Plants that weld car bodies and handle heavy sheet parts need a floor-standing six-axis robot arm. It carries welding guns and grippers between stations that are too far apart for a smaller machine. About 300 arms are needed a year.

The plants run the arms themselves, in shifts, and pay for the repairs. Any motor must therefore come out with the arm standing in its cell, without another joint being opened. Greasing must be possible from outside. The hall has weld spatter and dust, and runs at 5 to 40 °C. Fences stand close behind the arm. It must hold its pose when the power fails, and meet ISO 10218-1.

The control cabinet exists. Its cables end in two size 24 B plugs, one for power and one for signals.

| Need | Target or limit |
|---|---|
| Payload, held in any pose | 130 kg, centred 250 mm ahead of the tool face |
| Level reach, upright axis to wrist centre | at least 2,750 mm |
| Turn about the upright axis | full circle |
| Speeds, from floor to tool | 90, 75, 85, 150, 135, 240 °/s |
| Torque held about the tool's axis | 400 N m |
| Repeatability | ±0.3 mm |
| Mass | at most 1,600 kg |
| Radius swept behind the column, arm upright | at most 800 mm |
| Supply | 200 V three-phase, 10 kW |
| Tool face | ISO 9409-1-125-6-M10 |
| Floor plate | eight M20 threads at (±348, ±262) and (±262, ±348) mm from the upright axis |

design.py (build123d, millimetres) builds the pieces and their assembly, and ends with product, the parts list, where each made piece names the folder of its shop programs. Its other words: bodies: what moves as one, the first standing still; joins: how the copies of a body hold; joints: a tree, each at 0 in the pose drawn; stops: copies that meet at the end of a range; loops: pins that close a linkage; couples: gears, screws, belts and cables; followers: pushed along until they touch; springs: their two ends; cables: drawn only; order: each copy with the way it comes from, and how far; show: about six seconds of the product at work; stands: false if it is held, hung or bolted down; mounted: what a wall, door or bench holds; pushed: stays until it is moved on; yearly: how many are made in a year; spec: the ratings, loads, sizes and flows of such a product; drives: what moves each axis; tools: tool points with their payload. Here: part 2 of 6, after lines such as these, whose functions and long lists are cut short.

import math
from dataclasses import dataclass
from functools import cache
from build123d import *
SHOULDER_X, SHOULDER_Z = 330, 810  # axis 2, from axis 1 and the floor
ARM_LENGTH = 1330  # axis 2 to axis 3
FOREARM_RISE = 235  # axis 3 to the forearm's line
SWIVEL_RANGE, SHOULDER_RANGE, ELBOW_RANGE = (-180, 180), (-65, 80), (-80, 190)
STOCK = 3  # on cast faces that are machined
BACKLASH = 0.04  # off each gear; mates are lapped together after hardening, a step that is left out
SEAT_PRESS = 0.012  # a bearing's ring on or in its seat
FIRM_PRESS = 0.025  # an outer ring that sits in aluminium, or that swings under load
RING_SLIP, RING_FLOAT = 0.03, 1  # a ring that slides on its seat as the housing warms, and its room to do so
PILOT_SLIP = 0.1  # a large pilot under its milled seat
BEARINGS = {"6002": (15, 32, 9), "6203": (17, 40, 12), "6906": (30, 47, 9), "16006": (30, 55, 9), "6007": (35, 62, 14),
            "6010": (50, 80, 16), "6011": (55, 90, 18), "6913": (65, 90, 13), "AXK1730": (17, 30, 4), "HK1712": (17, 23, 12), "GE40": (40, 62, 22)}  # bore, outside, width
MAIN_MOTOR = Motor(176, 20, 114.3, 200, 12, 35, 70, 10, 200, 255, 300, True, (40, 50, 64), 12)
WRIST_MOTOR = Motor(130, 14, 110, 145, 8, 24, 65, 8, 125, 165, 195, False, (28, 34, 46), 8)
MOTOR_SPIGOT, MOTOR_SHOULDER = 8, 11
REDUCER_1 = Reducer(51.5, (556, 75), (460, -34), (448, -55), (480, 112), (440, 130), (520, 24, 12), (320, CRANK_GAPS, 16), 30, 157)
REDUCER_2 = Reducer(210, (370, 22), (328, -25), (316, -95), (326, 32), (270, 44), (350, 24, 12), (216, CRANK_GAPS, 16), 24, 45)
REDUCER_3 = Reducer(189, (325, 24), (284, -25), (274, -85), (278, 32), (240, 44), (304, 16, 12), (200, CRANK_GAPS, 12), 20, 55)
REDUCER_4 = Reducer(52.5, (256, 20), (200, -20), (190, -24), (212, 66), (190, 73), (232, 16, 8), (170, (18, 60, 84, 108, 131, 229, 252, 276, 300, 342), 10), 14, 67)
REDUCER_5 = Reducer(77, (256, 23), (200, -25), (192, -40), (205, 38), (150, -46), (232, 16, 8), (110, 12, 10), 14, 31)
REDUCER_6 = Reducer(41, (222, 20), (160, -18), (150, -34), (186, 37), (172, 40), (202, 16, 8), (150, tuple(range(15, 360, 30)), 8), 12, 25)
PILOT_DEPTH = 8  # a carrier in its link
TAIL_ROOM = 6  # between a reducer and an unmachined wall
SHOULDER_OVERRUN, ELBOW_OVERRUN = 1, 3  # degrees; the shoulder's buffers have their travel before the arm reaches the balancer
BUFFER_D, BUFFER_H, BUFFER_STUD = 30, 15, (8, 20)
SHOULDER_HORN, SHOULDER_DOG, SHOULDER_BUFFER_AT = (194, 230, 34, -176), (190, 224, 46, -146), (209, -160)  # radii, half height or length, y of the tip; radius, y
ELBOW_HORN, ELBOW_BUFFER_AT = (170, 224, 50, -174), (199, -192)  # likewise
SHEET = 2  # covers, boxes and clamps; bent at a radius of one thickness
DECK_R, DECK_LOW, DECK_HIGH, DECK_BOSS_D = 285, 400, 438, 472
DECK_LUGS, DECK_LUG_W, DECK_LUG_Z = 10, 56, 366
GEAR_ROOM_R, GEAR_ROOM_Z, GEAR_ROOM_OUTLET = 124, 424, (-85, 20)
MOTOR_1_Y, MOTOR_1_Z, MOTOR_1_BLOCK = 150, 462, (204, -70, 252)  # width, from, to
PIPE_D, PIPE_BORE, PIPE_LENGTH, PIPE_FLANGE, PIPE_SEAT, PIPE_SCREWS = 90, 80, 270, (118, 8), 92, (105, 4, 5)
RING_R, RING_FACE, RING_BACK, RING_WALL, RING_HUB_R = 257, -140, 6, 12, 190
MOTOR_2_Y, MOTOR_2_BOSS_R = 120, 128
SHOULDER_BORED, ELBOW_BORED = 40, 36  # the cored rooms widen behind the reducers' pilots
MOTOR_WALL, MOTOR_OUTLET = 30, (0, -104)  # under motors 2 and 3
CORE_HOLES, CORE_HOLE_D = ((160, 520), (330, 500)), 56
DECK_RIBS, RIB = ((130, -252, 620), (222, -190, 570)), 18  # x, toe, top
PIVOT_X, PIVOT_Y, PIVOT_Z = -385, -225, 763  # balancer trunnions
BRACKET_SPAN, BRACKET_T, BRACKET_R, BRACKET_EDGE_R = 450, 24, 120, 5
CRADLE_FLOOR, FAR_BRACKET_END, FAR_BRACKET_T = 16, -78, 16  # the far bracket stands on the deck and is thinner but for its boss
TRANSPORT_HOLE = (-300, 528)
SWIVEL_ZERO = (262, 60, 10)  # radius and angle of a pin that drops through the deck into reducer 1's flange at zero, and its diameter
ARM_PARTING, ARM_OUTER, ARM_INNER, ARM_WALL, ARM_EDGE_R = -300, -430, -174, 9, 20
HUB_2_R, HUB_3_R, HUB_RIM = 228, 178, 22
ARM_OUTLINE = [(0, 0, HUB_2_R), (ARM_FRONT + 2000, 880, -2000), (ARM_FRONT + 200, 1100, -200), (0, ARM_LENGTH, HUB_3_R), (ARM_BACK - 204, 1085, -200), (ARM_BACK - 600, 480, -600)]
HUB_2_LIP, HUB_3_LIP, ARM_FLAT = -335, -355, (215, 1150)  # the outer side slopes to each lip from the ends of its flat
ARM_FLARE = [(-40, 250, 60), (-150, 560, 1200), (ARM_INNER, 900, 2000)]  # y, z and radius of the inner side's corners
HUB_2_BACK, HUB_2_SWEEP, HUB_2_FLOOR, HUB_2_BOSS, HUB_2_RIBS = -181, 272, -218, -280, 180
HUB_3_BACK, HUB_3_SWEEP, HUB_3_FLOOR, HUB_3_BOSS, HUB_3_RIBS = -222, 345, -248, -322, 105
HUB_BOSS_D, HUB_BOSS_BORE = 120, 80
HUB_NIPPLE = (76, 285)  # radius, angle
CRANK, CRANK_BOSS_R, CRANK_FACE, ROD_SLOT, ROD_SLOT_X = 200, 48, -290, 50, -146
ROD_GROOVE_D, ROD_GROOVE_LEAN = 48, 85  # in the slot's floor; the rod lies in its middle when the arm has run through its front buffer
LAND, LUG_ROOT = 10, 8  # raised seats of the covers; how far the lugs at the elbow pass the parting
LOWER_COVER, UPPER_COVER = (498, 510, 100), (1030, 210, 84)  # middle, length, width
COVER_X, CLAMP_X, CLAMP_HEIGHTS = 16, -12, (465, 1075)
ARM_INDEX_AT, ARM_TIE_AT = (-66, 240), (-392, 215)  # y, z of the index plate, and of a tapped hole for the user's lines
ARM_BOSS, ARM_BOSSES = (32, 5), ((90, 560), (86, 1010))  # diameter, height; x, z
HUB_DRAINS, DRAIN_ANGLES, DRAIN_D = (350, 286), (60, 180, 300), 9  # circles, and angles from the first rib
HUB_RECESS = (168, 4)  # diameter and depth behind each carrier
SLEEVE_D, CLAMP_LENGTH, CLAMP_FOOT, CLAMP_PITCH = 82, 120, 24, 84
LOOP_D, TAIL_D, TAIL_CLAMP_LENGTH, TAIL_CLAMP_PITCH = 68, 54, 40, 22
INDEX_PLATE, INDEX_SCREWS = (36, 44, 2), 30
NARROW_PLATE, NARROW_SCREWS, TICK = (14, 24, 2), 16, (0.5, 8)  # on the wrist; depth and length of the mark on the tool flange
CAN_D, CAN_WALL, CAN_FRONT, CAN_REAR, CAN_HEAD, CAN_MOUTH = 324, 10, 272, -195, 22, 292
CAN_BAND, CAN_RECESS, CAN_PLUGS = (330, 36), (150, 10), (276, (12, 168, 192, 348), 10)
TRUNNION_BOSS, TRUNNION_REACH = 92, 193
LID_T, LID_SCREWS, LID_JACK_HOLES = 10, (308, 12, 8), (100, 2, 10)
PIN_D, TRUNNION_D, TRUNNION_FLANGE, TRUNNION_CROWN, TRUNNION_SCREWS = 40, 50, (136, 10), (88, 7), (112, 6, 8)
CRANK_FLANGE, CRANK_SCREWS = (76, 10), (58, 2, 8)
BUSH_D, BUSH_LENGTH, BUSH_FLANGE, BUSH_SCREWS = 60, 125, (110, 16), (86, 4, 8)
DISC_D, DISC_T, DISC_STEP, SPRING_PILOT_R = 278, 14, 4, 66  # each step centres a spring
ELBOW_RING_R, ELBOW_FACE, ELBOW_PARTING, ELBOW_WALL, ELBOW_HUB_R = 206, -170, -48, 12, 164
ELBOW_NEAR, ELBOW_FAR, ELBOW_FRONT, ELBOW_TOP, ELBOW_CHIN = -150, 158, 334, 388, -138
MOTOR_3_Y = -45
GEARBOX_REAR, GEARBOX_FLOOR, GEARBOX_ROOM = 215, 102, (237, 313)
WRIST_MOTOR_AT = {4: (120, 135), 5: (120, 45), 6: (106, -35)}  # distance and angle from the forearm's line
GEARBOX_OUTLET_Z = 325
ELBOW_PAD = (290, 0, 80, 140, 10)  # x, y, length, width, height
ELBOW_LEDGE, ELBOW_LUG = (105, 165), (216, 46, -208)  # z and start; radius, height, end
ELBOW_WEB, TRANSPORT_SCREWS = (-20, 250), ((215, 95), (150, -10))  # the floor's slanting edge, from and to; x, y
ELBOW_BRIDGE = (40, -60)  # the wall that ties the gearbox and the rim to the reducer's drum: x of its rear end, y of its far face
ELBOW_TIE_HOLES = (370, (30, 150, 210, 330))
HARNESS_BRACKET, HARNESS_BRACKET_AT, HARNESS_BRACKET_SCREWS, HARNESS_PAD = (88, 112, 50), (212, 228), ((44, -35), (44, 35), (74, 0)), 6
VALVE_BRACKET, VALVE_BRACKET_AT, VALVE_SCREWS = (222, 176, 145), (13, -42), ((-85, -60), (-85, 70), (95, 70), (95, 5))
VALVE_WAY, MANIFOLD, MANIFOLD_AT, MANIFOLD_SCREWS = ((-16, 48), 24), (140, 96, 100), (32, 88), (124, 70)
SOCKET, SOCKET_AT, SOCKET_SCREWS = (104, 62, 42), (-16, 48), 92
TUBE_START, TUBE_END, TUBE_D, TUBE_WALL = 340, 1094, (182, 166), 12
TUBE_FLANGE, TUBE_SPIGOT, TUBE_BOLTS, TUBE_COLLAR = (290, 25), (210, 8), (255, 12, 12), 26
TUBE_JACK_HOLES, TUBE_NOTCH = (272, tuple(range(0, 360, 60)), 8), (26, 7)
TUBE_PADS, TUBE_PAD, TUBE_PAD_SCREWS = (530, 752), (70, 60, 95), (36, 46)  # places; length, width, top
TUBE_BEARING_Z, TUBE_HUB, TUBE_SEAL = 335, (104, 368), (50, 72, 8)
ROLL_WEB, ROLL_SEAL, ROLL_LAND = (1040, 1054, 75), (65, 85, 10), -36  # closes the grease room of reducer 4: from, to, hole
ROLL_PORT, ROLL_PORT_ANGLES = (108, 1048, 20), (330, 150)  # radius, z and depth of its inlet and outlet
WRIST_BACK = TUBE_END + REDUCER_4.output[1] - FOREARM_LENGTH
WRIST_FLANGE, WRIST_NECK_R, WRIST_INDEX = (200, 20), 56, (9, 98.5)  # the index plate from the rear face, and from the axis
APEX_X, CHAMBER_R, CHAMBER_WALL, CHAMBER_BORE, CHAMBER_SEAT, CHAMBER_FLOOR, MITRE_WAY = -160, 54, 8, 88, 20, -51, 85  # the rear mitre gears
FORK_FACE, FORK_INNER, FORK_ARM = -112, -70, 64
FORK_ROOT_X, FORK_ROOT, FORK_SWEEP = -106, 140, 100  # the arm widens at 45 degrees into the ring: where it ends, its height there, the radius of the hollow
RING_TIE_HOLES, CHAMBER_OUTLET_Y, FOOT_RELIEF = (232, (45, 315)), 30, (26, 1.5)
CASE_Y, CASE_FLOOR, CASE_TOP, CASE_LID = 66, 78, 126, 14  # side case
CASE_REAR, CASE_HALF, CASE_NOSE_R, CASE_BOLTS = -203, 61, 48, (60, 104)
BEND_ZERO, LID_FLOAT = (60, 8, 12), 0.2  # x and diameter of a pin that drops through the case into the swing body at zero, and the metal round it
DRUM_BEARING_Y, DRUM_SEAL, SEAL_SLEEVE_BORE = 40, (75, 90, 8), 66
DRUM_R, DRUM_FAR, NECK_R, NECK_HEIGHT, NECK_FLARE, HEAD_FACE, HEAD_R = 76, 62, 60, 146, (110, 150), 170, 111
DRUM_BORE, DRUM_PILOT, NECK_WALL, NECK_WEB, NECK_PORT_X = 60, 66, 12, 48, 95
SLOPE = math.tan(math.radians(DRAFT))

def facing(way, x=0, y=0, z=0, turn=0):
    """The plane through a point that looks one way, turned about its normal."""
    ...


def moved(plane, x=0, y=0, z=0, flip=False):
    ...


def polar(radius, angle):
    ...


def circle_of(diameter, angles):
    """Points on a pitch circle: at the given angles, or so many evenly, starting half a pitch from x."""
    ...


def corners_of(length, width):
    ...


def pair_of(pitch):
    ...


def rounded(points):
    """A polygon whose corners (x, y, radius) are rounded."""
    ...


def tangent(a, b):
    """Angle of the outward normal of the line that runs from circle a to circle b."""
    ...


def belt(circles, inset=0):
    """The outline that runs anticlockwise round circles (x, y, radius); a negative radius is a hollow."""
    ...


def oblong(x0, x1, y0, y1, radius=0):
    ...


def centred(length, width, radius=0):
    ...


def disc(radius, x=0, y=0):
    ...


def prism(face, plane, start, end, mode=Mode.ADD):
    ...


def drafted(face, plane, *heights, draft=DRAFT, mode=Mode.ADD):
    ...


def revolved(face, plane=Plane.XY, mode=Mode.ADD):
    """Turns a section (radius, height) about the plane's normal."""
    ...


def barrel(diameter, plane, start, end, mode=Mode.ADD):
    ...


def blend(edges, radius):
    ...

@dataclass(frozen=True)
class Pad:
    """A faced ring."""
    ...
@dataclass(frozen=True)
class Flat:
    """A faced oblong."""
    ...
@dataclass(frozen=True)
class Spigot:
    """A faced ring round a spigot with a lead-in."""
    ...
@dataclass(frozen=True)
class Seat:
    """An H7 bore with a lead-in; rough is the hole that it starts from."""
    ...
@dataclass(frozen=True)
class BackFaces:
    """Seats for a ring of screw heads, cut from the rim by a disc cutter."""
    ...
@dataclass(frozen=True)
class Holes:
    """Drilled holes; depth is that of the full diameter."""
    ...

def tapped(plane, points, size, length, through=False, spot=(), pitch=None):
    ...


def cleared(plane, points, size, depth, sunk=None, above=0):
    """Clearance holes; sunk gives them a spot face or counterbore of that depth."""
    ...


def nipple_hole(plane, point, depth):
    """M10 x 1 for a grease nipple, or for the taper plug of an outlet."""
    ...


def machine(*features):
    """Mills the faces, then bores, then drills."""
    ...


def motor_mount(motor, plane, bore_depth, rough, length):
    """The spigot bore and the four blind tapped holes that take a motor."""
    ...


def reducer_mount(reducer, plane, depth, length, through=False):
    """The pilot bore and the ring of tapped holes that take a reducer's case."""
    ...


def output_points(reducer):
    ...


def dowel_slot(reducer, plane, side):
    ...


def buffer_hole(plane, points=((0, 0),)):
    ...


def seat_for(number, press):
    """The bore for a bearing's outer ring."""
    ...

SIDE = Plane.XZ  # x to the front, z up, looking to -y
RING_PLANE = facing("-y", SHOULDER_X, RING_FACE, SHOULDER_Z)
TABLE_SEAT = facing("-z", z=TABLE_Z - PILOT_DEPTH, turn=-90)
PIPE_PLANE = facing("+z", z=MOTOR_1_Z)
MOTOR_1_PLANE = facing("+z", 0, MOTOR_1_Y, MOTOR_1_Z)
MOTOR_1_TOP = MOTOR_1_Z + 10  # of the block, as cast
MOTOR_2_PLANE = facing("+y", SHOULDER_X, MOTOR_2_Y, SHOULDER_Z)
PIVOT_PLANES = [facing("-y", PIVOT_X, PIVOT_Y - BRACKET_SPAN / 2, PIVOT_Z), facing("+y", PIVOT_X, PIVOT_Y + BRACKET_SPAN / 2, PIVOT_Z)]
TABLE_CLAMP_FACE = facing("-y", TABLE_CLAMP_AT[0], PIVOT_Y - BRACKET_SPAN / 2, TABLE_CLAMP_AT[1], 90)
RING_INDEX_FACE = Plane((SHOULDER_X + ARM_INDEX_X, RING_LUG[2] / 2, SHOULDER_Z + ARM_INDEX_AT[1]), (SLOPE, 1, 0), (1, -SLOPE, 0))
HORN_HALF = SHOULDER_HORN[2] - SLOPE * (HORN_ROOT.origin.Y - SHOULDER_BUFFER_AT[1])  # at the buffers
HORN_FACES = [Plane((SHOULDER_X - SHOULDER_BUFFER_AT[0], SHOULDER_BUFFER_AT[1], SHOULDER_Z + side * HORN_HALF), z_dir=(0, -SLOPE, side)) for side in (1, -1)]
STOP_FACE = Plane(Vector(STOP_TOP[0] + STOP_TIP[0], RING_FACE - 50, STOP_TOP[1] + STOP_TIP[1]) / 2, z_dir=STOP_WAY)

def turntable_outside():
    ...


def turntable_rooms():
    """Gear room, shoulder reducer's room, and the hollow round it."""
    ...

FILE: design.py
@cache
def turntable_features():
    under, mouth = TABLE_SEAT, PIPE_PLANE
    pilot, ring = reducer_mount(REDUCER_2, RING_PLANE, SHOULDER_BORED + 2, 26)
    spigot_1, bolts_1 = motor_mount(MAIN_MOTOR, MOTOR_1_PLANE, MOTOR_SPIGOT + 4, MAIN_MOTOR.spigot - 2 * STOCK, length=22)
    spigot_2, bolts_2 = motor_mount(MAIN_MOTOR, MOTOR_2_PLANE, MOTOR_SPIGOT + 4, MAIN_MOTOR.spigot - 2 * STOCK, length=18)
    width, start, end = MOTOR_1_BLOCK
    features = {
        "swivel face": Pad(under, DECK_BOSS_D + 2, 2 * GEAR_ROOM_R - 6), "swivel pilot": Seat(under, REDUCER_1.output[0], PILOT_DEPTH, 2 * GEAR_ROOM_R),
        "swivel bolts": tapped(under.offset(-PILOT_DEPTH), output_points(REDUCER_1), 16, 34), "swivel dowel": dowel_slot(REDUCER_1, under.offset(-PILOT_DEPTH), -1),
        "zero pin": Holes(facing("-z", z=DECK_LUG_Z), [polar(SWIVEL_ZERO[0], -SWIVEL_ZERO[1])], SWIVEL_ZERO[2], DECK_HIGH - DECK_LUG_Z, True, reamed=True),
        **{f"buffer {k + 1}": buffer_hole(face) for k, face in enumerate(HORN_FACES)},
        "motor 1 face": Flat(facing("+z", 0, (MOTOR_1_Y - MAIN_MOTOR.square / 2 + end + 4) / 2 - 2, MOTOR_1_Z), width + 6, end + 8 - MOTOR_1_Y + MAIN_MOTOR.square / 2, 10),
        "pipe face": Pad(mouth, PIPE_FLANGE[0] + 4, PIPE_SEAT - 12, 10), "motor 1 spigot": spigot_1, "motor 1 bolts": bolts_1,
        "pipe seat": Seat(mouth, PIPE_SEAT, MOTOR_1_Z - GEAR_ROOM_Z + 1, PIPE_SEAT - 2 * STOCK), "pipe screws": tapped(mouth, circle_of(*PIPE_SCREWS[:2]), PIPE_SCREWS[2], 12),
        "shoulder face": Pad(RING_PLANE, 2 * RING_HUB_R + 7, pilot.rough - 6), "shoulder pilot": pilot, "shoulder bolts": ring,
        "motor 2 face": Pad(MOTOR_2_PLANE, 2 * MOTOR_2_BOSS_R + 6, spigot_2.rough - 6), "motor 2 spigot": spigot_2, "motor 2 bolts": bolts_2,
        "range stop": tapped(STOP_FACE, [(0, 0)], 24, 20),  # for the stopper with which a site shortens axis 2's range
        "clamp": tapped(TABLE_CLAMP_FACE, clamp_points(LOOP_D, CLAMP_PITCH), 6, 14),
        "index plate": tapped(RING_INDEX_FACE, INDEX_POINTS, 4, 8),
        "pedestal ties": tapped(facing("-y", 0, RING_FACE - 2), CORE_HOLES, 10, RING_WALL + 12, through=True),
        "swivel outlet": nipple_hole(facing("+z", z=MOTOR_1_TOP), GEAR_ROOM_OUTLET, MOTOR_1_TOP - GEAR_ROOM_Z), "shoulder outlet": nipple_hole(MOTOR_2_PLANE, MOTOR_OUTLET, MOTOR_WALL + 1),
    }
    for side, plane, thickness in zip(("near", "far"), PIVOT_PLANES, (BRACKET_T, FAR_BRACKET_T)):
        features |= {f"{side} pivot face": Pad(plane, TRUNNION_FLANGE[0] + 14), f"{side} pivot": Seat(plane, TRUNNION_D, BRACKET_T + 1),
                     f"{side} pivot screws": tapped(plane, circle_of(*TRUNNION_SCREWS[:2]), TRUNNION_SCREWS[2], BRACKET_T, through=True),
                     f"{side} transport hole": tapped(Plane((TRANSPORT_HOLE[0], plane.origin.Y, TRANSPORT_HOLE[1]), z_dir=plane.z_dir).offset(1), [(0, 0)], 12, thickness + 2, through=True)}
    return features


def make_turntable():
    with BuildPart() as table:
        add(turntable_outside())
        add(turntable_rooms(), mode=Mode.SUBTRACT)
        machine(*turntable_features().values())
    return table.part


# ================================================================ lower arm
ARM_SIDE = facing("-y", y=ARM_PARTING)
ARM_LAND = ARM_OUTER - LAND
HUB_2_SEAT = facing("+y", 0, RING_FACE - REDUCER_2.output[1] + PILOT_DEPTH, 0, -HUB_2_RIBS)
HUB_3_SEAT = facing("+y", 0, ELBOW_FACE - REDUCER_3.output[1] + PILOT_DEPTH, ARM_LENGTH, -HUB_3_RIBS)
HUB_2_POCKET = facing("-y", 0, HUB_2_FLOOR, 0, HUB_2_RIBS)
HUB_3_POCKET = facing("-y", 0, HUB_3_FLOOR, ARM_LENGTH, HUB_3_RIBS)
CRANK_PLANE = facing("-y", -CRANK, CRANK_FACE, 0)
COVER_FACE = facing("-y", y=ARM_LAND)
INDEX_POINTS = [(0, -INDEX_SCREWS / 2), (0, INDEX_SCREWS / 2)]
ARM_LUG_R = ELBOW_LUG[0] - 8
HUB_INDEX_FACE = Plane((ARM_LUG_R - SLOPE * (HUB_3_BACK - 21 - ARM_PARTING), HUB_3_BACK - 21, ARM_LENGTH), (-SLOPE, 1, 0), (1, SLOPE, 0))


def arm_front_face(y, z):
    """A place on the straight of the arm's front."""
    (nx, nz), lean = polar(1, tangent(*ARM_OUTLINE[:2])), math.copysign(SLOPE, y - ARM_PARTING)
    return Plane(((HUB_2_R - lean * (y - ARM_PARTING) - nz * z) / nx, y, z), (-lean * nx, 1, -lean * nz), (nx, lean, nz))


def stop_block(size, face, side):
    """A dog or horn between two radii; its working face lies so far to one side of a radius."""
    inner, outer, length, _ = size
    return rounded([(math.sqrt(r * r - v * v), side * v, 4) for r, v in ((inner, face), (outer, face), (outer, face + length), (inner, face + length))[::side]])


# Each plane's x is the line on which the turntable's horn, or the elbow housing's lug, stands as the stop is met.
DOG_ROOTS = {side: facing("-y", 0, HUB_2_BACK - 2, 0, 180 + limit + side * SHOULDER_OVERRUN) for side, limit in zip((-1, 1), SHOULDER_RANGE)}
ELBOW_HORN_ROOTS = {side: facing("-y", 0, ARM_PARTING, ARM_LENGTH, limit + side * ELBOW_OVERRUN) for side, limit in zip((-1, 1), ELBOW_RANGE)}
LUG_GAP = ELBOW_LUG[1] / 2 + 3 - SLOPE * (ELBOW_NEAR - ELBOW_BUFFER_AT[1]) + BUFFER_H
ELBOW_HORN_FACES = [Plane(root.location * Plane((ELBOW_BUFFER_AT[0], side * LUG_GAP, ARM_PARTING - ELBOW_BUFFER_AT[1]), z_dir=(0, -side, -SLOPE)).location) for side, root in ELBOW_HORN_ROOTS.items()]


def elbow_horns(mode=Mode.ADD):
    for side, root in ELBOW_HORN_ROOTS.items():
        drafted(stop_block(ELBOW_HORN, LUG_GAP - SLOPE * (ELBOW_BUFFER_AT[1] - ARM_PARTING), side), root, LUG_ROOT, ARM_PARTING - ELBOW_HORN[3], mode=mode)


def clamp_points(bore, pitch):
    across = bore + 2 * SHEET + CLAMP_FOOT + 2
    return corners_of(across, pitch) if pitch else pair_of(across)


def cover_outline(cover, clamp_z, margin=0):
    """A long core-hole cover, and its widening under the harness clamp."""
    middle, length, width = cover
    half, reach = SLEEVE_D / 2 + SHEET + CLAMP_FOOT + 1 + margin, CLAMP_LENGTH / 2 + 2 + margin
    return (oblong(COVER_X - width / 2 - margin, COVER_X + width / 2 + margin, middle - length / 2 - margin, middle + length / 2 + margin, (width / 2 - 4 if length > 3 * width else 8) + margin),
            oblong(CLAMP_X - half, CLAMP_X + half, clamp_z - reach, clamp_z + reach, 6 + margin))


def cover_points(cover, clamp_z):
    middle, length, _ = cover
    return [(COVER_X, z) for z in (middle - length / 2 + 12, middle + length / 2 - 12) if abs(z - clamp_z) > CLAMP_LENGTH / 2]


def core_opening(cover):
    middle, length, width = cover
    return oblong(COVER_X - width / 2 + 12, COVER_X + width / 2 - 30, middle - length / 2 + 30, middle + length / 2 - 30, 12)


def arm_shape(inset=0):
    """The side outline, drawn both ways from the parting, within the outline from the front."""
    low, high = -HUB_2_R - 40, ARM_LENGTH + HUB_3_R + 40
    front = [(HUB_2_LIP + 8, low), (ARM_FLARE[0][0], low), *ARM_FLARE, (ARM_INNER, high), (HUB_3_LIP + 8, high), (ARM_OUTER, ARM_FLAT[1], 1500), (ARM_OUTER, ARM_FLAT[0], 1500)]
    front = [(y + (inset if y < ARM_PARTING else -inset), *rest) for y, *rest in front]
    with BuildPart() as shape:
        drafted(belt(ARM_OUTLINE, inset), ARM_SIDE, ARM_PARTING - ARM_OUTER + 20, ARM_PARTING)
        prism(rounded(front), Plane.YZ, -300, 300, Mode.INTERSECT)
        for side in (-1, 1):
            flats = [f for f in shape.faces() if f.normal_at().Y * side > 0.9]
            blend([e for f in flats for e in f.edges() if sum(e in g.edges() for g in flats) == 1], ARM_EDGE_R - inset)
    return shape.part


def hub_pocket(plane, radius, boss_top):
    """The dished side of a hub, less its boss and three ribs."""
    height = plane.origin.Y - boss_top
    with BuildPart() as pocket:
        revolved(rounded([(0, 0), (radius - HUB_RIM - 8, 0, 26), (radius - HUB_RIM + 1, 240), (0, 240)]), plane)
        revolved(rounded([(HUB_BOSS_BORE / 2 - 12, -1), (HUB_BOSS_D / 2 + 12, -1), (HUB_BOSS_D / 2 + 12, 0), (HUB_BOSS_D / 2 + 2, 0, 6), (HUB_BOSS_D / 2 - 1, height, 5), (HUB_BOSS_BORE / 2 + 1, height, 5), (HUB_BOSS_BORE / 2 - 2, 0, 6), (HUB_BOSS_BORE / 2 - 12, 0)]), plane, Mode.SUBTRACT)
        for angle in (0, 120, 240):
            across = Plane(plane.location * Rot(0, 0, angle) * Plane.YZ.location)
            prism(rounded([(-RIB / 2 - 2, -1), (RIB / 2 + 2, -1), (RIB / 2 - 1, height - 4, 5), (1 - RIB / 2, height - 4, 5)]), across, HUB_BOSS_D / 2 - 10, radius, Mode.SUBTRACT)
    return pocket.part


def hub_relief(z, back, sweep, seat, reducer, grown=0):
    """Room for what turns beside a hub; the carrier's pad stays."""
    r, top, (recess, depth) = reducer.output[0] / 2, seat.origin.Y + STOCK - back, HUB_RECESS
    floor = top - PILOT_DEPTH
    pad = [(0, -grown)] if grown else [(0, floor - STOCK - depth), (recess / 2 - 2, floor - STOCK - depth), (recess / 2, floor), (r - STOCK - 1, floor), (r - STOCK, top), (r + 14, top), (r + 16, 0)]
    revolved(rounded([*pad, (sweep + grown, -grown, 6 + grown), (sweep + grown + 5, 200), (0, 200)]), facing("+y", 0, back, z), Mode.SUBTRACT)


@cache
def arm_outside():
    with BuildPart() as pocket:
        add(hub_pocket(HUB_2_POCKET, HUB_2_R, HUB_2_BOSS))
        drafted(oblong(-HUB_2_R - 20, ROD_SLOT_X + 16, -HUB_2_R, HUB_2_R), facing("-y", y=HUB_2_FLOOR + 1), HUB_2_FLOOR + 9 - PIVOT_Y + ROD_SLOT / 2 + 8, mode=Mode.SUBTRACT)
    with BuildPart() as arm:
        add(arm_shape())
        for cover, clamp_z in zip((LOWER_COVER, UPPER_COVER), CLAMP_HEIGHTS):
            for outline in cover_outline(cover, clamp_z, 4):
                drafted(outline, facing("-y", y=ARM_OUTER + 11), 11 + LAND, draft=4)
        for x, z in ARM_BOSSES:
            revolved(rounded([(0, -4), (ARM_BOSS[0] / 2 + 0.5, -4), (ARM_BOSS[0] / 2, ARM_BOSS[1], 2), (0, ARM_BOSS[1])]), facing("-y", x, ARM_OUTER, z))
        drafted(oblong(HUB_3_R - 15, ARM_LUG_R, ARM_LENGTH - ELBOW_LUG[1] / 2 - 3, ARM_LENGTH + ELBOW_LUG[1] / 2 + 3, 3), ARM_SIDE, LUG_ROOT, ARM_PARTING - HUB_3_BACK - 2)
        hub_relief(0, HUB_2_BACK, HUB_2_SWEEP, HUB_2_SEAT, REDUCER_2)
        hub_relief(ARM_LENGTH, HUB_3_BACK, HUB_3_SWEEP, HUB_3_SEAT, REDUCER_3)
        for side, root in DOG_ROOTS.items():
            drafted(stop_block(SHOULDER_DOG, HORN_HALF + BUFFER_H - SLOPE * (SHOULDER_BUFFER_AT[1] - root.origin.Y), side), root, root.origin.Y - SHOULDER_DOG[3])
        elbow_horns()
        add([pocket.part, hub_pocket(HUB_3_POCKET, HUB_3_R, HUB_3_BOSS)], mode=Mode.SUBTRACT)
        drafted(disc(CRANK_BOSS_R, -CRANK), ARM_SIDE, ARM_PARTING - HUB_2_BACK + 1)
        revolved(rounded([(0, STOCK), (CRANK_BOSS_R - 6, STOCK), (CRANK_BOSS_R - 2, 160), (0, 160)]), CRANK_PLANE, Mode.SUBTRACT)
    return arm.part


@cache
def arm_rooms():
    """The hollow between the hubs with its two openings, and the grooved slot for the balancer's rod."""
    with BuildPart() as slot:
        prism(oblong(-HUB_2_R - 80, ROD_SLOT_X, PIVOT_Y - ROD_SLOT / 2, PIVOT_Y + ROD_SLOT / 2, 6), Plane.XY, -HUB_2_R, HUB_2_R + 60)
        pivot = Vector(PIVOT_X - SHOULDER_X, PIVOT_Y, PIVOT_Z - SHOULDER_Z).rotate(Axis.Y, -ROD_GROOVE_LEAN)
        eye = Vector(-CRANK, PIVOT_Y, 0)
        barrel(ROD_GROOVE_D, Plane(eye, z_dir=pivot - eye), 0, HUB_2_R)
    with BuildPart() as hollow:
        add(arm_shape(ARM_WALL))
        hub_relief(0, HUB_2_BACK, HUB_2_SWEEP, HUB_2_SEAT, REDUCER_2, ARM_WALL)
        hub_relief(ARM_LENGTH, HUB_3_BACK, HUB_3_SWEEP, HUB_3_SEAT, REDUCER_3, ARM_WALL)
        prism(disc(HUB_2_R - 5), SIDE, 0, 500, Mode.SUBTRACT)
        prism(disc(HUB_3_R - 5, 0, ARM_LENGTH), SIDE, 0, 500, Mode.SUBTRACT)
        prism(oblong(-300, ROD_SLOT_X + ARM_WALL, PIVOT_Y - ROD_SLOT / 2 - ARM_WALL, PIVOT_Y + ROD_SLOT / 2 + ARM_WALL, 16), Plane.XY, 0, HUB_2_R + 70, Mode.SUBTRACT)
        elbow_horns(Mode.SUBTRACT)
        for cover in (LOWER_COVER, UPPER_COVER):
            prism(core_opening(cover), COVER_FACE, -LAND - ARM_WALL - 10, 40)
    return hollow.part, slot.part


@cache
def arm_features():
    features = {}
    for name, seat, pocket, reducer, drains in zip(("shoulder", "elbow"), (HUB_2_SEAT, HUB_3_SEAT), (HUB_2_POCKET, HUB_3_POCKET), (REDUCER_2, REDUCER_3), HUB_DRAINS):
        floor = seat.origin.Y - PILOT_DEPTH - pocket.origin.Y
        features |= {f"{name} face": Pad(seat, reducer.output[0] + 32, reducer.output[0] - 10), f"{name} floor": Pad(seat.offset(-PILOT_DEPTH), reducer.output[0] - 10, HUB_RECESS[0] - 6),
                     f"{name} pilot": Seat(seat, reducer.output[0], PILOT_DEPTH, reducer.output[0] - 8), f"{name} dowel": dowel_slot(reducer, seat.offset(-PILOT_DEPTH), -1),
                     f"{name} bolts": cleared(pocket.offset(-1), output_points(reducer), reducer.output_bolts[2], floor - 1, sunk=0, above=2),
                     f"{name} drain": Holes(seat, circle_of(drains, DRAIN_ANGLES), DRAIN_D, floor + PILOT_DEPTH + 30, True),
                     f"{name} grease": nipple_hole(pocket, polar(HUB_NIPPLE[0], HUB_NIPPLE[1] - HUB_3_RIBS), floor)}
    for name, cover, clamp_z in zip(("lower", "upper"), (LOWER_COVER, UPPER_COVER), CLAMP_HEIGHTS):
        features |= {f"{name} cover": tapped(COVER_FACE, cover_points(cover, clamp_z), 6, 12), f"{name} clamp": tapped(moved(COVER_FACE, CLAMP_X, clamp_z), clamp_points(SLEEVE_D, CLAMP_PITCH), 6, 12)}
    return features | {
        "crank face": Pad(CRANK_PLANE, CRANK_FLANGE[0] + 4), "crank pin": Seat(CRANK_PLANE, PIN_D, HUB_2_BACK - CRANK_FACE + 1),
        "crank screws": tapped(CRANK_PLANE, circle_of(*CRANK_SCREWS[:2]), CRANK_SCREWS[2], 18),
        "shoulder index": tapped(arm_front_face(*ARM_INDEX_AT), INDEX_POINTS, 4, 7), "elbow index": tapped(HUB_INDEX_FACE, INDEX_POINTS, 4, 8),
        "line tie": tapped(arm_front_face(*ARM_TIE_AT), [(0, 0)], 8, ARM_WALL + 1, through=True),
        **{f"buffer {k + 1}": buffer_hole(face) for k, face in enumerate(ELBOW_HORN_FACES)},
    }


def make_lower_arm():
    with BuildPart() as arm:
        add(arm_outside())
        add(arm_rooms(), mode=Mode.SUBTRACT)
        machine(*arm_features().values())
    return arm.part


# ================================================================ balancer can; the trunnions lie on y
CAN_RECESS_FACE = facing("+z", z=CAN_FRONT - CAN_RECESS[1])
CAN_REAR_FACE = facing("-z", z=CAN_REAR)
CAN_SEAT = CAN_FRONT - CAN_HEAD  # of the springs
TRUNNION_FACES = [facing("+y", y=TRUNNION_REACH), facing("-y", y=-TRUNNION_REACH)]


@cache
def can_outside():
    r, band_r, band = CAN_D / 2, CAN_BAND[0] / 2, CAN_FRONT - CAN_BAND[1]
    with BuildPart() as can:
        revolved(rounded([(0, CAN_REAR - STOCK), (r, CAN_REAR - STOCK), (r, band - 3), (band_r, band), (band_r, CAN_FRONT, 10), (0, CAN_FRONT)]))
        for face in TRUNNION_FACES:
            drafted(disc(TRUNNION_BOSS / 2 + 3), face.offset(r - 20 - TRUNNION_REACH), TRUNNION_REACH + STOCK - r + 20, draft=3)
    return can.part


@cache
def can_room():
    r, mouth, bore = CAN_D / 2 - CAN_WALL, CAN_MOUTH / 2, BUSH_D / 2 - STOCK
    recess_r, floor = CAN_RECESS[0] / 2, CAN_FRONT - CAN_RECESS[1] + STOCK
    with BuildPart() as room:
        revolved(rounded([(0, CAN_REAR - 20), (mouth, CAN_REAR - 20), (mouth, CAN_REAR + 22), (r, CAN_REAR + 32), (r, CAN_SEAT, 6), (SPRING_PILOT_R + 3, CAN_SEAT, 2), (SPRING_PILOT_R, CAN_SEAT - 14, 4), (bore, CAN_SEAT - 14),
                          (bore, floor), (recess_r - 4, floor, 4), (recess_r, CAN_FRONT + 20), (0, CAN_FRONT + 20)]))
    return room.part


@cache
def can_features():
    _, outer, width = BEARINGS["GE40"]
    features = {
        "bush face": Pad(CAN_RECESS_FACE, BUSH_FLANGE[0] + 10, BUSH_D - 12), "bush": Seat(CAN_RECESS_FACE, BUSH_D, CAN_HEAD - CAN_RECESS[1] + 15, BUSH_D - 2 * STOCK),
        "bush screws": tapped(CAN_RECESS_FACE, circle_of(*BUSH_SCREWS[:2]), BUSH_SCREWS[2], 17),
        "ties": tapped(facing("+z", z=CAN_FRONT), circle_of(*CAN_PLUGS[:2]), CAN_PLUGS[2], CAN_HEAD, through=True),
        "lid face": Pad(CAN_REAR_FACE, CAN_D + 4, CAN_MOUTH - 6), "lid screws": tapped(CAN_REAR_FACE, circle_of(*LID_SCREWS[:2]), LID_SCREWS[2], 17),
    }
    for side, face in zip(("near", "far"), TRUNNION_FACES):
        features |= {f"{side} face": Pad(face, TRUNNION_BOSS + 6), f"{side} trunnion": Seat(face, seat_for("GE40", FIRM_PRESS), width), f"{side} relief": Seat(face.offset(-width), outer - 6, 5, lead=0)}
    return features


def make_balancer_can():
    with BuildPart() as can:
        add(can_outside())
        add(can_room(), mode=Mode.SUBTRACT)
        machine(*can_features().values())
    return can.part


# ================================================================ elbow housing
ELBOW_SIDE = facing("-y", y=ELBOW_PARTING)
ELBOW_RING = facing("-y", y=ELBOW_FACE)
MOTOR_3_PLANE = facing("+y", y=MOTOR_3_Y)
GEARBOX_FACE = facing("+x", TUBE_START, 0, FOREARM_RISE)
WRIST_MOTOR_PLANES = {axis: facing("-x", GEARBOX_REAR, polar(*at)[0], FOREARM_RISE + polar(*at)[1]) for axis, at in WRIST_MOTOR_AT.items()}
ELBOW_NEAR_FACE, ELBOW_FAR_FACE = facing("-y", y=ELBOW_NEAR), facing("+y", sum(GEARBOX_ROOM) / 2, ELBOW_FAR)
HARNESS_FACE = moved(ELBOW_NEAR_FACE, *HARNESS_BRACKET_AT, HARNESS_PAD)
VALVE_FACE = facing("+x", ELBOW_FRONT, *VALVE_BRACKET_AT)
ELBOW_INDEX_FACE = Plane((ELBOW_LUG[0] - SLOPE * (ELBOW_NEAR - ELBOW_LUG[2] - 21), ELBOW_LUG[2] + 21, 0), (SLOPE, 1, 0), (1, -SLOPE, 0))
ELBOW_OUTLINE = [(0, 0, ELBOW_RING_R - 1), (ELBOW_FRONT + 30, ELBOW_CHIN + 20, 10), (ELBOW_FRONT + 30, ELBOW_RING_R - 30, 20)]


def chin_face(x, y):
    """A place on the housing's floor, which slopes up to the front."""
    nx, nz = polar(1, tangent(*ELBOW_OUTLINE[:2]))
    lean = math.copysign(SLOPE, y - ELBOW_PARTING)
    return Plane((x, y, (ELBOW_RING_R - 1 - lean * (y - ELBOW_PARTING) - nx * x) / nz), z_dir=(nx, lean, nz))


def gearbox_outline(radius, rise=0, inset=0):
    """The gearbox from the front; roof and floor draw from the parting."""
    near, far, low, high = ELBOW_NEAR + inset, ELBOW_FAR - inset, GEARBOX_FLOOR + inset, ELBOW_TOP + rise - inset
    drop_near, drop_far = SLOPE * (ELBOW_PARTING - near), SLOPE * (far - ELBOW_PARTING)
    return rounded([(near, low + drop_near, 6), (ELBOW_PARTING, low), (far, low + drop_far, 6), (far, high - drop_far, radius), (ELBOW_PARTING, high), (near, high - drop_near, radius)])

@cache
def elbow_outside():
    plan = rounded([(-ELBOW_RING_R - 10, ELBOW_NEAR), (ELBOW_FRONT, ELBOW_NEAR, 12), (ELBOW_FRONT, ELBOW_FAR, 12), (ELBOW_WEB[1], ELBOW_FAR), (ELBOW_WEB[0], ELBOW_PARTING), (-ELBOW_RING_R - 10, ELBOW_PARTING)])
    with BuildPart() as far_half:
        drafted(belt(ELBOW_OUTLINE), ELBOW_SIDE, ELBOW_PARTING - ELBOW_FAR - 10)
        split(bisect_by=Plane.XY.offset(GEARBOX_FLOOR + 10), keep=Keep.BOTTOM)
    with BuildPart() as body:
        drafted(belt(ELBOW_OUTLINE), ELBOW_SIDE, ELBOW_PARTING - ELBOW_NEAR + 10)
        add(far_half.part)
        prism(plan, Plane.XY, -ELBOW_TOP, ELBOW_TOP, Mode.INTERSECT)
    with BuildPart() as gearbox:
        prism(gearbox_outline(46), Plane.YZ, GEARBOX_REAR, ELBOW_FRONT)
        prism(gearbox_outline(10, 6), Plane.YZ, GEARBOX_REAR - STOCK, GEARBOX_ROOM[0])
        prism(rounded([(0, ELBOW_NEAR - 1), (ELBOW_FRONT - 20, ELBOW_NEAR - 1), (ELBOW_FRONT - 20, ELBOW_NEAR), (ELBOW_FRONT, ELBOW_NEAR, 12), (ELBOW_FRONT, ELBOW_FAR, 12), (ELBOW_FRONT - 20, ELBOW_FAR), (ELBOW_FRONT - 20, ELBOW_FAR + 1), (0, ELBOW_FAR + 1)]), Plane.XY, 0, ELBOW_TOP + 20, Mode.INTERSECT)
    with BuildPart() as elbow:
        add([body.part, gearbox.part])
        revolved(rounded([(0, ELBOW_FACE - ELBOW_NEAR - 1), (ELBOW_RING_R - 5, ELBOW_FACE - ELBOW_NEAR - 1), (ELBOW_RING_R - 6, -2, 5), (ELBOW_HUB_R + 3, -2), (ELBOW_HUB_R + 2, STOCK), (0, STOCK)]), ELBOW_RING)
        barrel(2 * ELBOW_HUB_R, MOTOR_3_PLANE, -20, STOCK)
        barrel(TUBE_FLANGE[0] + 4, GEARBOX_FACE, -20, STOCK)
        x, y, length, width, height = ELBOW_PAD
        drafted(oblong(x - length / 2, x + length / 2, ELBOW_TOP - 20, ELBOW_TOP + height, 3), ELBOW_SIDE, ELBOW_PARTING - y + width / 2, ELBOW_PARTING - y - width / 2)
        drafted(oblong(ELBOW_LEDGE[1], ELBOW_FRONT - 14, ELBOW_LEDGE[0] - 8, ELBOW_LEDGE[0] + 8, 3), ELBOW_NEAR_FACE.offset(-1), 17, draft=5)
        length, width, _ = HARNESS_BRACKET
        drafted(oblong(length / 2 - 10, length + 2, -width / 2 - 2, width / 2 + 2, 6), HARNESS_FACE.offset(-HARNESS_PAD - 1), HARNESS_PAD + 1, draft=5)
        drafted(oblong(ELBOW_HUB_R + 18, ELBOW_LUG[0], -ELBOW_LUG[1] / 2 - 3, ELBOW_LUG[1] / 2 + 3, 3), ELBOW_NEAR_FACE, ELBOW_NEAR - ELBOW_LUG[2])
    return elbow.part


@cache
def elbow_rooms():
    """The pocket that is open to the far side, the reducer's room, and the gear room."""
    pilot_r, spigot_r, depth = REDUCER_3.pilot[0] / 2 - STOCK, MAIN_MOTOR.spigot / 2 - STOCK, MOTOR_3_Y - ELBOW_FACE
    with BuildPart() as pocket:
        prism(belt(ELBOW_OUTLINE, ELBOW_WALL + 4), ELBOW_SIDE, ELBOW_PARTING - ELBOW_FAR - 20, ELBOW_PARTING - ELBOW_NEAR - ELBOW_WALL)
        prism(oblong(ELBOW_FRONT - ELBOW_WALL - 2, ELBOW_FRONT + 60, -ELBOW_TOP, ELBOW_TOP), ELBOW_SIDE, -300, 300, Mode.SUBTRACT)
        prism(gearbox_outline(10, 6), Plane.YZ, GEARBOX_REAR - STOCK, ELBOW_FRONT, Mode.SUBTRACT)
        revolved(rounded([(0, STOCK), (MOTOR_2_BOSS_R - 1, STOCK), (MOTOR_2_BOSS_R + 3, -10), (ELBOW_HUB_R - 10, -10, 14), (ELBOW_HUB_R - 10, 50 - depth), (ELBOW_HUB_R + 3, 38 - depth), (ELBOW_HUB_R + 3, -depth), (0, -depth)]), MOTOR_3_PLANE, Mode.SUBTRACT)
        start, face = ELBOW_BRIDGE
        prism(oblong(start, GEARBOX_REAR, GEARBOX_FLOOR + 2, ELBOW_RING_R), facing("-y", y=face), 0, ELBOW_WALL, Mode.SUBTRACT)
    with BuildPart() as reducer_room:
        room_r = REDUCER_3.tail[0] / 2 + TAIL_ROOM
        revolved(rounded([(0, 30), (pilot_r, 30), (pilot_r, 4 - ELBOW_BORED), (room_r, -ELBOW_BORED), (room_r, MOTOR_WALL - depth, 8), (spigot_r, MOTOR_WALL - depth), (spigot_r, -depth - 30), (0, -depth - 30)]), ELBOW_RING)
    with BuildPart() as gear_room:
        prism(gearbox_outline(34, inset=ELBOW_WALL), Plane.YZ, *GEARBOX_ROOM)
        barrel(TUBE_SPIGOT[0] - 2 * STOCK, GEARBOX_FACE, -40, 30)
        for plane in WRIST_MOTOR_PLANES.values():
            barrel(WRIST_MOTOR.spigot - 2 * STOCK, plane, -50, 30)
    return pocket.part, reducer_room.part, gear_room.part


@cache
def elbow_features():
    pilot, ring = reducer_mount(REDUCER_3, ELBOW_RING, ELBOW_BORED + 1, 24)
    spigot, bolts = motor_mount(MAIN_MOTOR, MOTOR_3_PLANE, MOTOR_SPIGOT + 4, MAIN_MOTOR.spigot - 2 * STOCK, length=18)
    wall, back = TUBE_START - GEARBOX_ROOM[1], facing("-x", GEARBOX_REAR, (ELBOW_NEAR + ELBOW_FAR) / 2, (GEARBOX_FLOOR + ELBOW_TOP) / 2 + 14)
    features = {
        "elbow face": Pad(ELBOW_RING, 2 * ELBOW_HUB_R + 10, pilot.rough - 6), "elbow pilot": pilot, "elbow bolts": ring,
        "motor 3 face": Pad(MOTOR_3_PLANE, 2 * MOTOR_2_BOSS_R + 6, spigot.rough - 6), "motor 3 spigot": spigot, "motor 3 bolts": bolts,
        "forearm face": Pad(GEARBOX_FACE, TUBE_FLANGE[0] + 8, TUBE_SPIGOT[0] - 12), "forearm pilot": Seat(GEARBOX_FACE, TUBE_SPIGOT[0], wall + 1, TUBE_SPIGOT[0] - 2 * STOCK),
        "forearm bolts": tapped(GEARBOX_FACE, circle_of(*TUBE_BOLTS[:2]), TUBE_BOLTS[2], 18),
        "motor plate": Flat(facing("-x", GEARBOX_REAR, (ELBOW_PARTING + ELBOW_FAR) / 2 + 12, back.origin.Z - 8), ELBOW_FAR - ELBOW_PARTING - 6, ELBOW_TOP - GEARBOX_FLOOR + 26),
        "motor 4 plate": Flat(facing("-x", GEARBOX_REAR, ELBOW_NEAR / 2, ELBOW_TOP - 62), 22 - ELBOW_NEAR, 160),
        "harness bracket": tapped(HARNESS_FACE, HARNESS_BRACKET_SCREWS, 6, 10),
        "valve bracket": tapped(VALVE_FACE, VALVE_SCREWS, 6, ELBOW_WALL + 2, through=True),
        "socket": tapped(moved(VALVE_FACE, *SOCKET_AT), pair_of(SOCKET_SCREWS), 4, 9),
        "cable way": Holes(VALVE_FACE, [VALVE_WAY[0]], VALVE_WAY[1], ELBOW_WALL + 2, True),
        "index plate": tapped(ELBOW_INDEX_FACE, INDEX_POINTS, 4, 8),
        "ties": tapped(ELBOW_RING.offset(-2), circle_of(*ELBOW_TIE_HOLES), 10, ELBOW_NEAR - ELBOW_FACE + ELBOW_WALL - 2, through=True),
        "grease": nipple_hole(ELBOW_FAR_FACE, (0, -FOREARM_RISE), ELBOW_WALL), "gearbox outlet": nipple_hole(ELBOW_FAR_FACE, (0, -GEARBOX_OUTLET_Z), ELBOW_WALL),
        "elbow outlet": nipple_hole(MOTOR_3_PLANE, MOTOR_OUTLET, MOTOR_WALL + 1),
    }
    for axis, plane in WRIST_MOTOR_PLANES.items():
        features[f"motor {axis} spigot"], features[f"motor {axis} bolts"] = motor_mount(WRIST_MOTOR, plane, GEARBOX_ROOM[0] - GEARBOX_REAR + 1, WRIST_MOTOR.spigot - 2 * STOCK, length=13)
    return features | {f"transport screw {k + 1}": tapped(chin_face(*at), [(0, 0)], 12, ELBOW_WALL + 4, through=True) for k, at in enumerate(TRANSPORT_SCREWS)}


def make_elbow_housing():
    with BuildPart() as elbow:
        add(elbow_outside())
        add(elbow_rooms(), mode=Mode.SUBTRACT)
        machine(*elbow_features().values())
    return elbow.part


# ================================================================ forearm tube; y is up
TUBE_REAR_FACE, TUBE_FRONT_FACE = facing("-z", z=TUBE_START), facing("+z", z=TUBE_END)
TUBE_BOLT_FACE = facing("+z", z=TUBE_START + TUBE_FLANGE[1])
TUBE_SPIGOT_FACE = TUBE_REAR_FACE.offset(TUBE_SPIGOT[1])
TUBE_SHOULDER = TUBE_BEARING_Z + BEARINGS["6010"][2] + RING_FLOAT  # reducer 4 locates the roll tube, and this bearing floats


@cache
def forearm_outside():
    flange_r, spigot_r, collar_r = TUBE_FLANGE[0] / 2, TUBE_SPIGOT[0] / 2 + STOCK, REDUCER_4.flange[0] / 2
    rear, root, collar = TUBE_START - STOCK, TUBE_START + TUBE_FLANGE[1], TUBE_END - TUBE_COLLAR
    with BuildPart() as tube:
        revolved(rounded([(0, rear - TUBE_SPIGOT[1]), (spigot_r, rear - TUBE_SPIGOT[1]), (spigot_r, rear), (flange_r, rear), (flange_r, root + 0.5, 4), (TUBE_D[0] / 2, root + 3.5, 18),
                          (TUBE_D[1] / 2, collar - 44, 40), (collar_r, collar, 10), (collar_r, TUBE_END + STOCK), (0, TUBE_END + STOCK)]))
        length, width, top = TUBE_PAD
        for z in TUBE_PADS:
            drafted(centred(width + 6, length + 6, 10), facing("+y", 0, top - 20, z), 20, draft=8)
    return tube.part


@cache
def forearm_room():
    pilot_r, way_r, collar = REDUCER_4.pilot[0] / 2 - STOCK, TUBE_SEAL[1] / 2 - 5, TUBE_END - TUBE_COLLAR
    web, hub_r = TUBE_START + 14, TUBE_HUB[0] / 2
    with BuildPart() as room:
        revolved(rounded([(0, TUBE_START - 40), (way_r, TUBE_START - 40), (way_r, TUBE_HUB[1]), (hub_r, TUBE_HUB[1], 4), (hub_r + 4, web, 6), (TUBE_D[0] / 2 - TUBE_WALL, web, 12),
                          (TUBE_D[1] / 2 - TUBE_WALL, collar - 36, 40), (pilot_r, collar - 3, 4), (pilot_r, TUBE_END + 30), (0, TUBE_END + 30)]))
        start, end, hole = ROLL_WEB
        revolved(oblong(hole / 2, pilot_r + 10, start, end), mode=Mode.SUBTRACT)
        for point in circle_of(*TUBE_JACK_HOLES[:2]):
            prism(disc(TUBE_NOTCH[0] / 2, *point), TUBE_REAR_FACE, -TUBE_NOTCH[1], 20)
    return room.part


@cache
def forearm_features():
    pilot, ring = reducer_mount(REDUCER_4, TUBE_FRONT_FACE, -REDUCER_4.tail[1] + 2, 18)
    rear, (circle, angles, size), (radius, z, depth) = TUBE_START - TUBE_SPIGOT[1], TUBE_JACK_HOLES, ROLL_PORT
    inlet, outlet = (Plane((*polar(radius, angle), z), z_dir=(*polar(1, angle), -1)) for angle in ROLL_PORT_ANGLES)
    return {
        "spigot": Spigot(TUBE_REAR_FACE, TUBE_FLANGE[0] + 4, TUBE_SPIGOT[0] - PILOT_SLIP, TUBE_SPIGOT[1]), "spigot face": Pad(TUBE_SPIGOT_FACE, TUBE_SPIGOT[0] + 4, TUBE_SEAL[1] - 16),
        "bearing": Seat(TUBE_SPIGOT_FACE, seat_for("6010", -RING_SLIP), TUBE_SHOULDER - rear, TUBE_SEAL[1] - 10),
        "seal": Seat(facing("-z", z=TUBE_SHOULDER), TUBE_SEAL[1], TUBE_SEAL[2] + 1, TUBE_SEAL[1] - 10, 0.5),
        "flange bolts": cleared(TUBE_BOLT_FACE, circle_of(*TUBE_BOLTS[:2]), TUBE_BOLTS[2], TUBE_FLANGE[1]), "bolt seats": BackFaces(TUBE_BOLT_FACE, circle_of(*TUBE_BOLTS[:2]), 20, 72),
        "jack holes": tapped(TUBE_REAR_FACE.offset(-TUBE_NOTCH[1]), circle_of(circle, angles), size, TUBE_FLANGE[1] + 2 - TUBE_NOTCH[1], through=True),
        "roll face": Pad(TUBE_FRONT_FACE, REDUCER_4.flange[0] + 4, pilot.rough - 6), "roll pilot": pilot, "roll bolts": ring,
        "roll seal": Seat(facing("+z", z=ROLL_WEB[1]), ROLL_SEAL[1], ROLL_SEAL[2] + 1, ROLL_WEB[2]), "grease": nipple_hole(inlet, (0, 0), depth), "outlet": nipple_hole(outlet, (0, 0), depth),
        **{f"pad {k + 1}": tapped(facing("+y", 0, TUBE_PAD[2], z), corners_of(*TUBE_PAD_SCREWS), 6, 10) for k, z in enumerate(TUBE_PADS)},
    }


def make_forearm_tube():
    with BuildPart() as tube:
        add(forearm_outside())
        add(forearm_room(), mode=Mode.SUBTRACT)
        machine(*forearm_features().values())
    return tube.part


# ================================================================ wrist housing and swing body; both are parted on z = 0
WRIST_REAR_FACE = facing("-x", WRIST_BACK)
WRIST_BOLT_FACE = facing("+x", WRIST_BACK + WRIST_FLANGE[1])
FORK_PLANE = facing("-y", y=FORK_FACE)
CHAMBER_FACE = facing("+y", APEX_X, CASE_Y)
DRUM_NEAR_FACE, DRUM_FAR_FACE = FORK_PLANE.offset(REDUCER_5.output[1]), facing("+y", y=DRUM_FAR)
HEAD_PLANE = facing("+x", HEAD_FACE)
WRIST_INDEX_FACE = facing("-y", WRIST_BACK + WRIST_INDEX[0], -WRIST_INDEX[1])
NARROW_POINTS = [(0, -NARROW_SCREWS / 2), (0, NARROW_SCREWS / 2)]


@cache
def wrist_outside():
    flange_r, thick, ring_r = WRIST_FLANGE[0] / 2, WRIST_FLANGE[1], REDUCER_5.flange[0] / 2
    pad_x, pad_z = CASE_BOLTS[0] / 2 + 12, CASE_HALF
    with BuildPart() as fork:
        drafted(rounded([(WRIST_BACK + 10, -40), (WRIST_BACK + 10, 8 - flange_r), (-ring_r - 4, FORK_FACE + 4, 30), (-ring_r + 28, FORK_FACE + 4), (-ring_r + 28, FORK_INNER - 3), (-ring_r + 14, FORK_INNER - 3, 6), (-ring_r - 6, -40)]), Plane.XY, FORK_ROOT / 2 + 5, -FORK_ROOT / 2 - 5)
        upper = [(0, FORK_ROOT / 2), (FORK_ROOT_X, FORK_ROOT / 2, 4), (FORK_ROOT_X - (FORK_ROOT - FORK_ARM) / 2, FORK_ARM / 2, FORK_SWEEP), (WRIST_BACK, FORK_ARM / 2)]
        prism(rounded([*upper, *((x, -z, *radius) for x, z, *radius in upper[::-1])]), SIDE, 0, -FORK_FACE, Mode.INTERSECT)
    with BuildPart() as wrist:
        revolved(rounded([(0, STOCK), (flange_r, STOCK), (flange_r, -thick - 0.5, 3), (WRIST_NECK_R, -thick - 3, 8), (WRIST_NECK_R - 4, WRIST_BACK - APEX_X), (0, WRIST_BACK - APEX_X)]), WRIST_REAR_FACE)
        revolved(rounded([(0, 0), (CHAMBER_R, 0), (CHAMBER_R, FORK_INNER - CASE_Y + 2, 10), (0, FORK_INNER - CASE_Y - 2)]), CHAMBER_FACE)
        drafted(rounded([(WRIST_BACK + 10, CASE_Y - 22), (APEX_X + pad_x + 6, CASE_Y - 22, 4), (APEX_X + pad_x + 6, CASE_Y + STOCK + 2), (WRIST_BACK + 10, CASE_Y + STOCK + 2)]), Plane.XY, pad_z, -pad_z)
        add(fork.part)
        revolved(rounded([(0, STOCK), (ring_r, STOCK), (ring_r, -22, 5), (ring_r - 22, FORK_FACE - FORK_INNER, 4), (0, FORK_FACE - FORK_INNER - 6)]), FORK_PLANE)
    return wrist.part


@cache
def wrist_rooms():
    """The chamber of the rear mitre gears, and the ring's opening."""
    with BuildPart() as chamber:
        mouth, r, floor = CHAMBER_BORE / 2 - STOCK, CHAMBER_R - CHAMBER_WALL, CHAMBER_FLOOR - CASE_Y + STOCK
        revolved(rounded([(0, 30), (mouth, 30), (mouth, 2 - CHAMBER_SEAT), (r, -CHAMBER_SEAT - 3), (r, floor, 3), (0, floor)]), CHAMBER_FACE)
        barrel(MITRE_WAY - 2 * STOCK, WRIST_REAR_FACE, WRIST_BACK - APEX_X, 30)
    with BuildPart() as opening:
        barrel(REDUCER_5.pilot[0] - 2 * STOCK, FORK_PLANE, -60, 30)
    return chamber.part, opening.part


@cache
def wrist_features():
    pilot, ring = reducer_mount(REDUCER_5, FORK_PLANE, FORK_INNER - FORK_FACE + 2, 16)
    floor, shoulder, bolts = CHAMBER_FACE.offset(CHAMBER_FLOOR - CASE_Y), PILOT_DEPTH + BEARINGS["6011"][2], corners_of(*CASE_BOLTS)
    return {
        "rear face": Pad(WRIST_REAR_FACE, WRIST_FLANGE[0] + 4, MITRE_WAY - 12), "rear pilot": Seat(WRIST_REAR_FACE, seat_for("6011", SEAT_PRESS), shoulder, MITRE_WAY - 2 * STOCK),
        "mitre way": Seat(WRIST_REAR_FACE.offset(-shoulder), MITRE_WAY, APEX_X - WRIST_BACK - shoulder, MITRE_WAY - 2 * STOCK, 0),
        "flange bolts": cleared(WRIST_BOLT_FACE, output_points(REDUCER_4), REDUCER_4.output_bolts[2], WRIST_FLANGE[1]), "bolt seats": BackFaces(WRIST_BOLT_FACE, output_points(REDUCER_4), 17, 60, 3),
        "ties": cleared(FORK_PLANE, circle_of(*RING_TIE_HOLES), 6, FORK_INNER - FORK_FACE),
        "roll dowel": dowel_slot(REDUCER_4, WRIST_REAR_FACE, -1),
        "case face": Flat(moved(CHAMBER_FACE, CASE_REAR - APEX_X + 48), 116, 2 * CASE_HALF + 22, STOCK + 2),
        "chamber": Seat(CHAMBER_FACE, CHAMBER_BORE, CHAMBER_SEAT + 1, CHAMBER_BORE - 2 * STOCK), "chamber floor": Pad(floor, CHAMBER_BORE - 14), "foot bearing": Seat(floor, seat_for("6002", -RING_SLIP), BEARINGS["6002"][2], lead=0.5),
        "foot relief": Seat(floor.offset(-BEARINGS["6002"][2]), *FOOT_RELIEF, lead=0), "outlet": nipple_hole(facing("-z", APEX_X, CHAMBER_OUTLET_Y, -CHAMBER_R), (0, 0), CHAMBER_WALL + 2),
        "front case bolts": tapped(CHAMBER_FACE, bolts[::3], 8, 22, through=True), "rear case bolts": tapped(CHAMBER_FACE, bolts[1:3], 8, 18),
        "bend face": Pad(FORK_PLANE, REDUCER_5.flange[0] + 4, pilot.rough - 6), "bend pilot": pilot, "bend bolts": ring,
        "index flat": Flat(moved(WRIST_INDEX_FACE, -2), NARROW_PLATE[0] + 12, 60, WRIST_FLANGE[0] / 2 - WRIST_INDEX[1]), "index plate": tapped(WRIST_INDEX_FACE, NARROW_POINTS, 3, 6),
    }


def make_wrist_housing():
    with BuildPart() as wrist:
        add(wrist_outside())
        add(wrist_rooms(), mode=Mode.SUBTRACT)
        machine(*wrist_features().values())
    return wrist.part


@cache
def swing_outside():
    near = DRUM_NEAR_FACE.origin.Y
    with BuildPart() as swing:
        revolved(rounded([(0, STOCK), (DRUM_R, STOCK), (DRUM_R, near - DRUM_FAR - STOCK), (0, near - DRUM_FAR - STOCK)]), DRUM_FAR_FACE)
        revolved(rounded([(0, 0), (NECK_R - 3, 0), (NECK_R, NECK_FLARE[0], 24), (HEAD_R, NECK_FLARE[1], 8), (HEAD_R, HEAD_FACE + STOCK), (0, HEAD_FACE + STOCK)]), facing("+x"))
        with BuildSketch(facing("+x")):
            Ellipse(NECK_R - 6, NECK_HEIGHT / 2)
        extrude(amount=NECK_FLARE[1] - 10)
    return swing.part


@cache
def swing_room():
    pilot_r, bore_r, tail = REDUCER_6.pilot[0] / 2 - STOCK, NECK_R - NECK_WALL, HEAD_FACE + REDUCER_6.tail[1] - 4
    with BuildPart() as room:
        revolved(rounded([(0, NECK_WEB), (bore_r - 12, NECK_WEB, 4), (bore_r - 12, DRUM_R - 6), (bore_r, DRUM_R + 6), (bore_r, NECK_FLARE[0] + 3, 20), (pilot_r, tail), (pilot_r, HEAD_FACE + 30), (0, HEAD_FACE + 30)]), facing("+x"))
        barrel(BEARINGS["16006"][1] - 2 * STOCK, facing("+x"), 0, NECK_WEB)
        barrel(DRUM_BORE, DRUM_FAR_FACE, -160, 30)
    return room.part


@cache
def swing_features():
    pilot, ring = reducer_mount(REDUCER_6, HEAD_PLANE, -REDUCER_6.tail[1] + 2, 18)
    return {
        "near face": Pad(DRUM_NEAR_FACE, 2 * DRUM_R + 4, DRUM_BORE - 6), "near pilot": Seat(DRUM_NEAR_FACE, DRUM_PILOT, PILOT_DEPTH + 1, DRUM_BORE),
        "bend bolts": tapped(DRUM_NEAR_FACE, output_points(REDUCER_5), REDUCER_5.output_bolts[2], 20), "bend dowel": dowel_slot(REDUCER_5, DRUM_NEAR_FACE, 1),
        "far face": Pad(DRUM_FAR_FACE, 2 * DRUM_R + 4, DRUM_BORE - 6), "far bearing": Seat(DRUM_FAR_FACE, seat_for("6913", FIRM_PRESS), DRUM_FAR - DRUM_BEARING_Y, DRUM_BORE),
        "far relief": Seat(facing("+y", y=DRUM_BEARING_Y), BEARINGS["6913"][1] - 7, 2, DRUM_BORE, 0), "zero pin": Holes(DRUM_FAR_FACE, [(BEND_ZERO[0], 0)], BEND_ZERO[1], 10, reamed=True),
        "head face": Pad(HEAD_PLANE, 2 * HEAD_R + 4, pilot.rough - 6), "head pilot": pilot, "head bolts": ring,
        "pinion bearing": Seat(facing("+x", NECK_WEB), seat_for("16006", -RING_SLIP), NECK_WEB - 8, BEARINGS["16006"][1] - 2 * STOCK),
        "outlet": nipple_hole(facing("-z", z=-DRUM_R), (0, 0), DRUM_R - DRUM_BORE / 2 + 1),
        "neck grease": nipple_hole(facing("+y", NECK_PORT_X, NECK_R), (0, 0), NECK_WALL + 2), "neck outlet": nipple_hole(facing("+z", NECK_PORT_X, 0, NECK_HEIGHT / 2), (0, 0), NECK_HEIGHT / 2 - NECK_R + NECK_WALL + 2),
    }


def make_swing_body():
    with BuildPart() as swing:
        add(swing_outside())
        add(swing_room(), mode=Mode.SUBTRACT)
        machine(*swing_features().values())
    return swing.part


# ================================================================ gears; a tooth and the keyway lie on +x
PRESSURE_ANGLE = math.radians(20)


def flank(module, pitch_r, radius):
    """Half the angle that an involute tooth takes up at a radius."""
    def involute(angle):
        return math.tan(angle) - angle
    return (math.pi * module / 2 - BACKLASH) / (2 * pitch_r) + involute(PRESSURE_ANGLE) - involute(math.acos(min(1, pitch_r * math.cos(PRESSURE_ANGLE) / radius)))


def tip_radius(module, teeth):
    return module * (teeth + 2) / 2
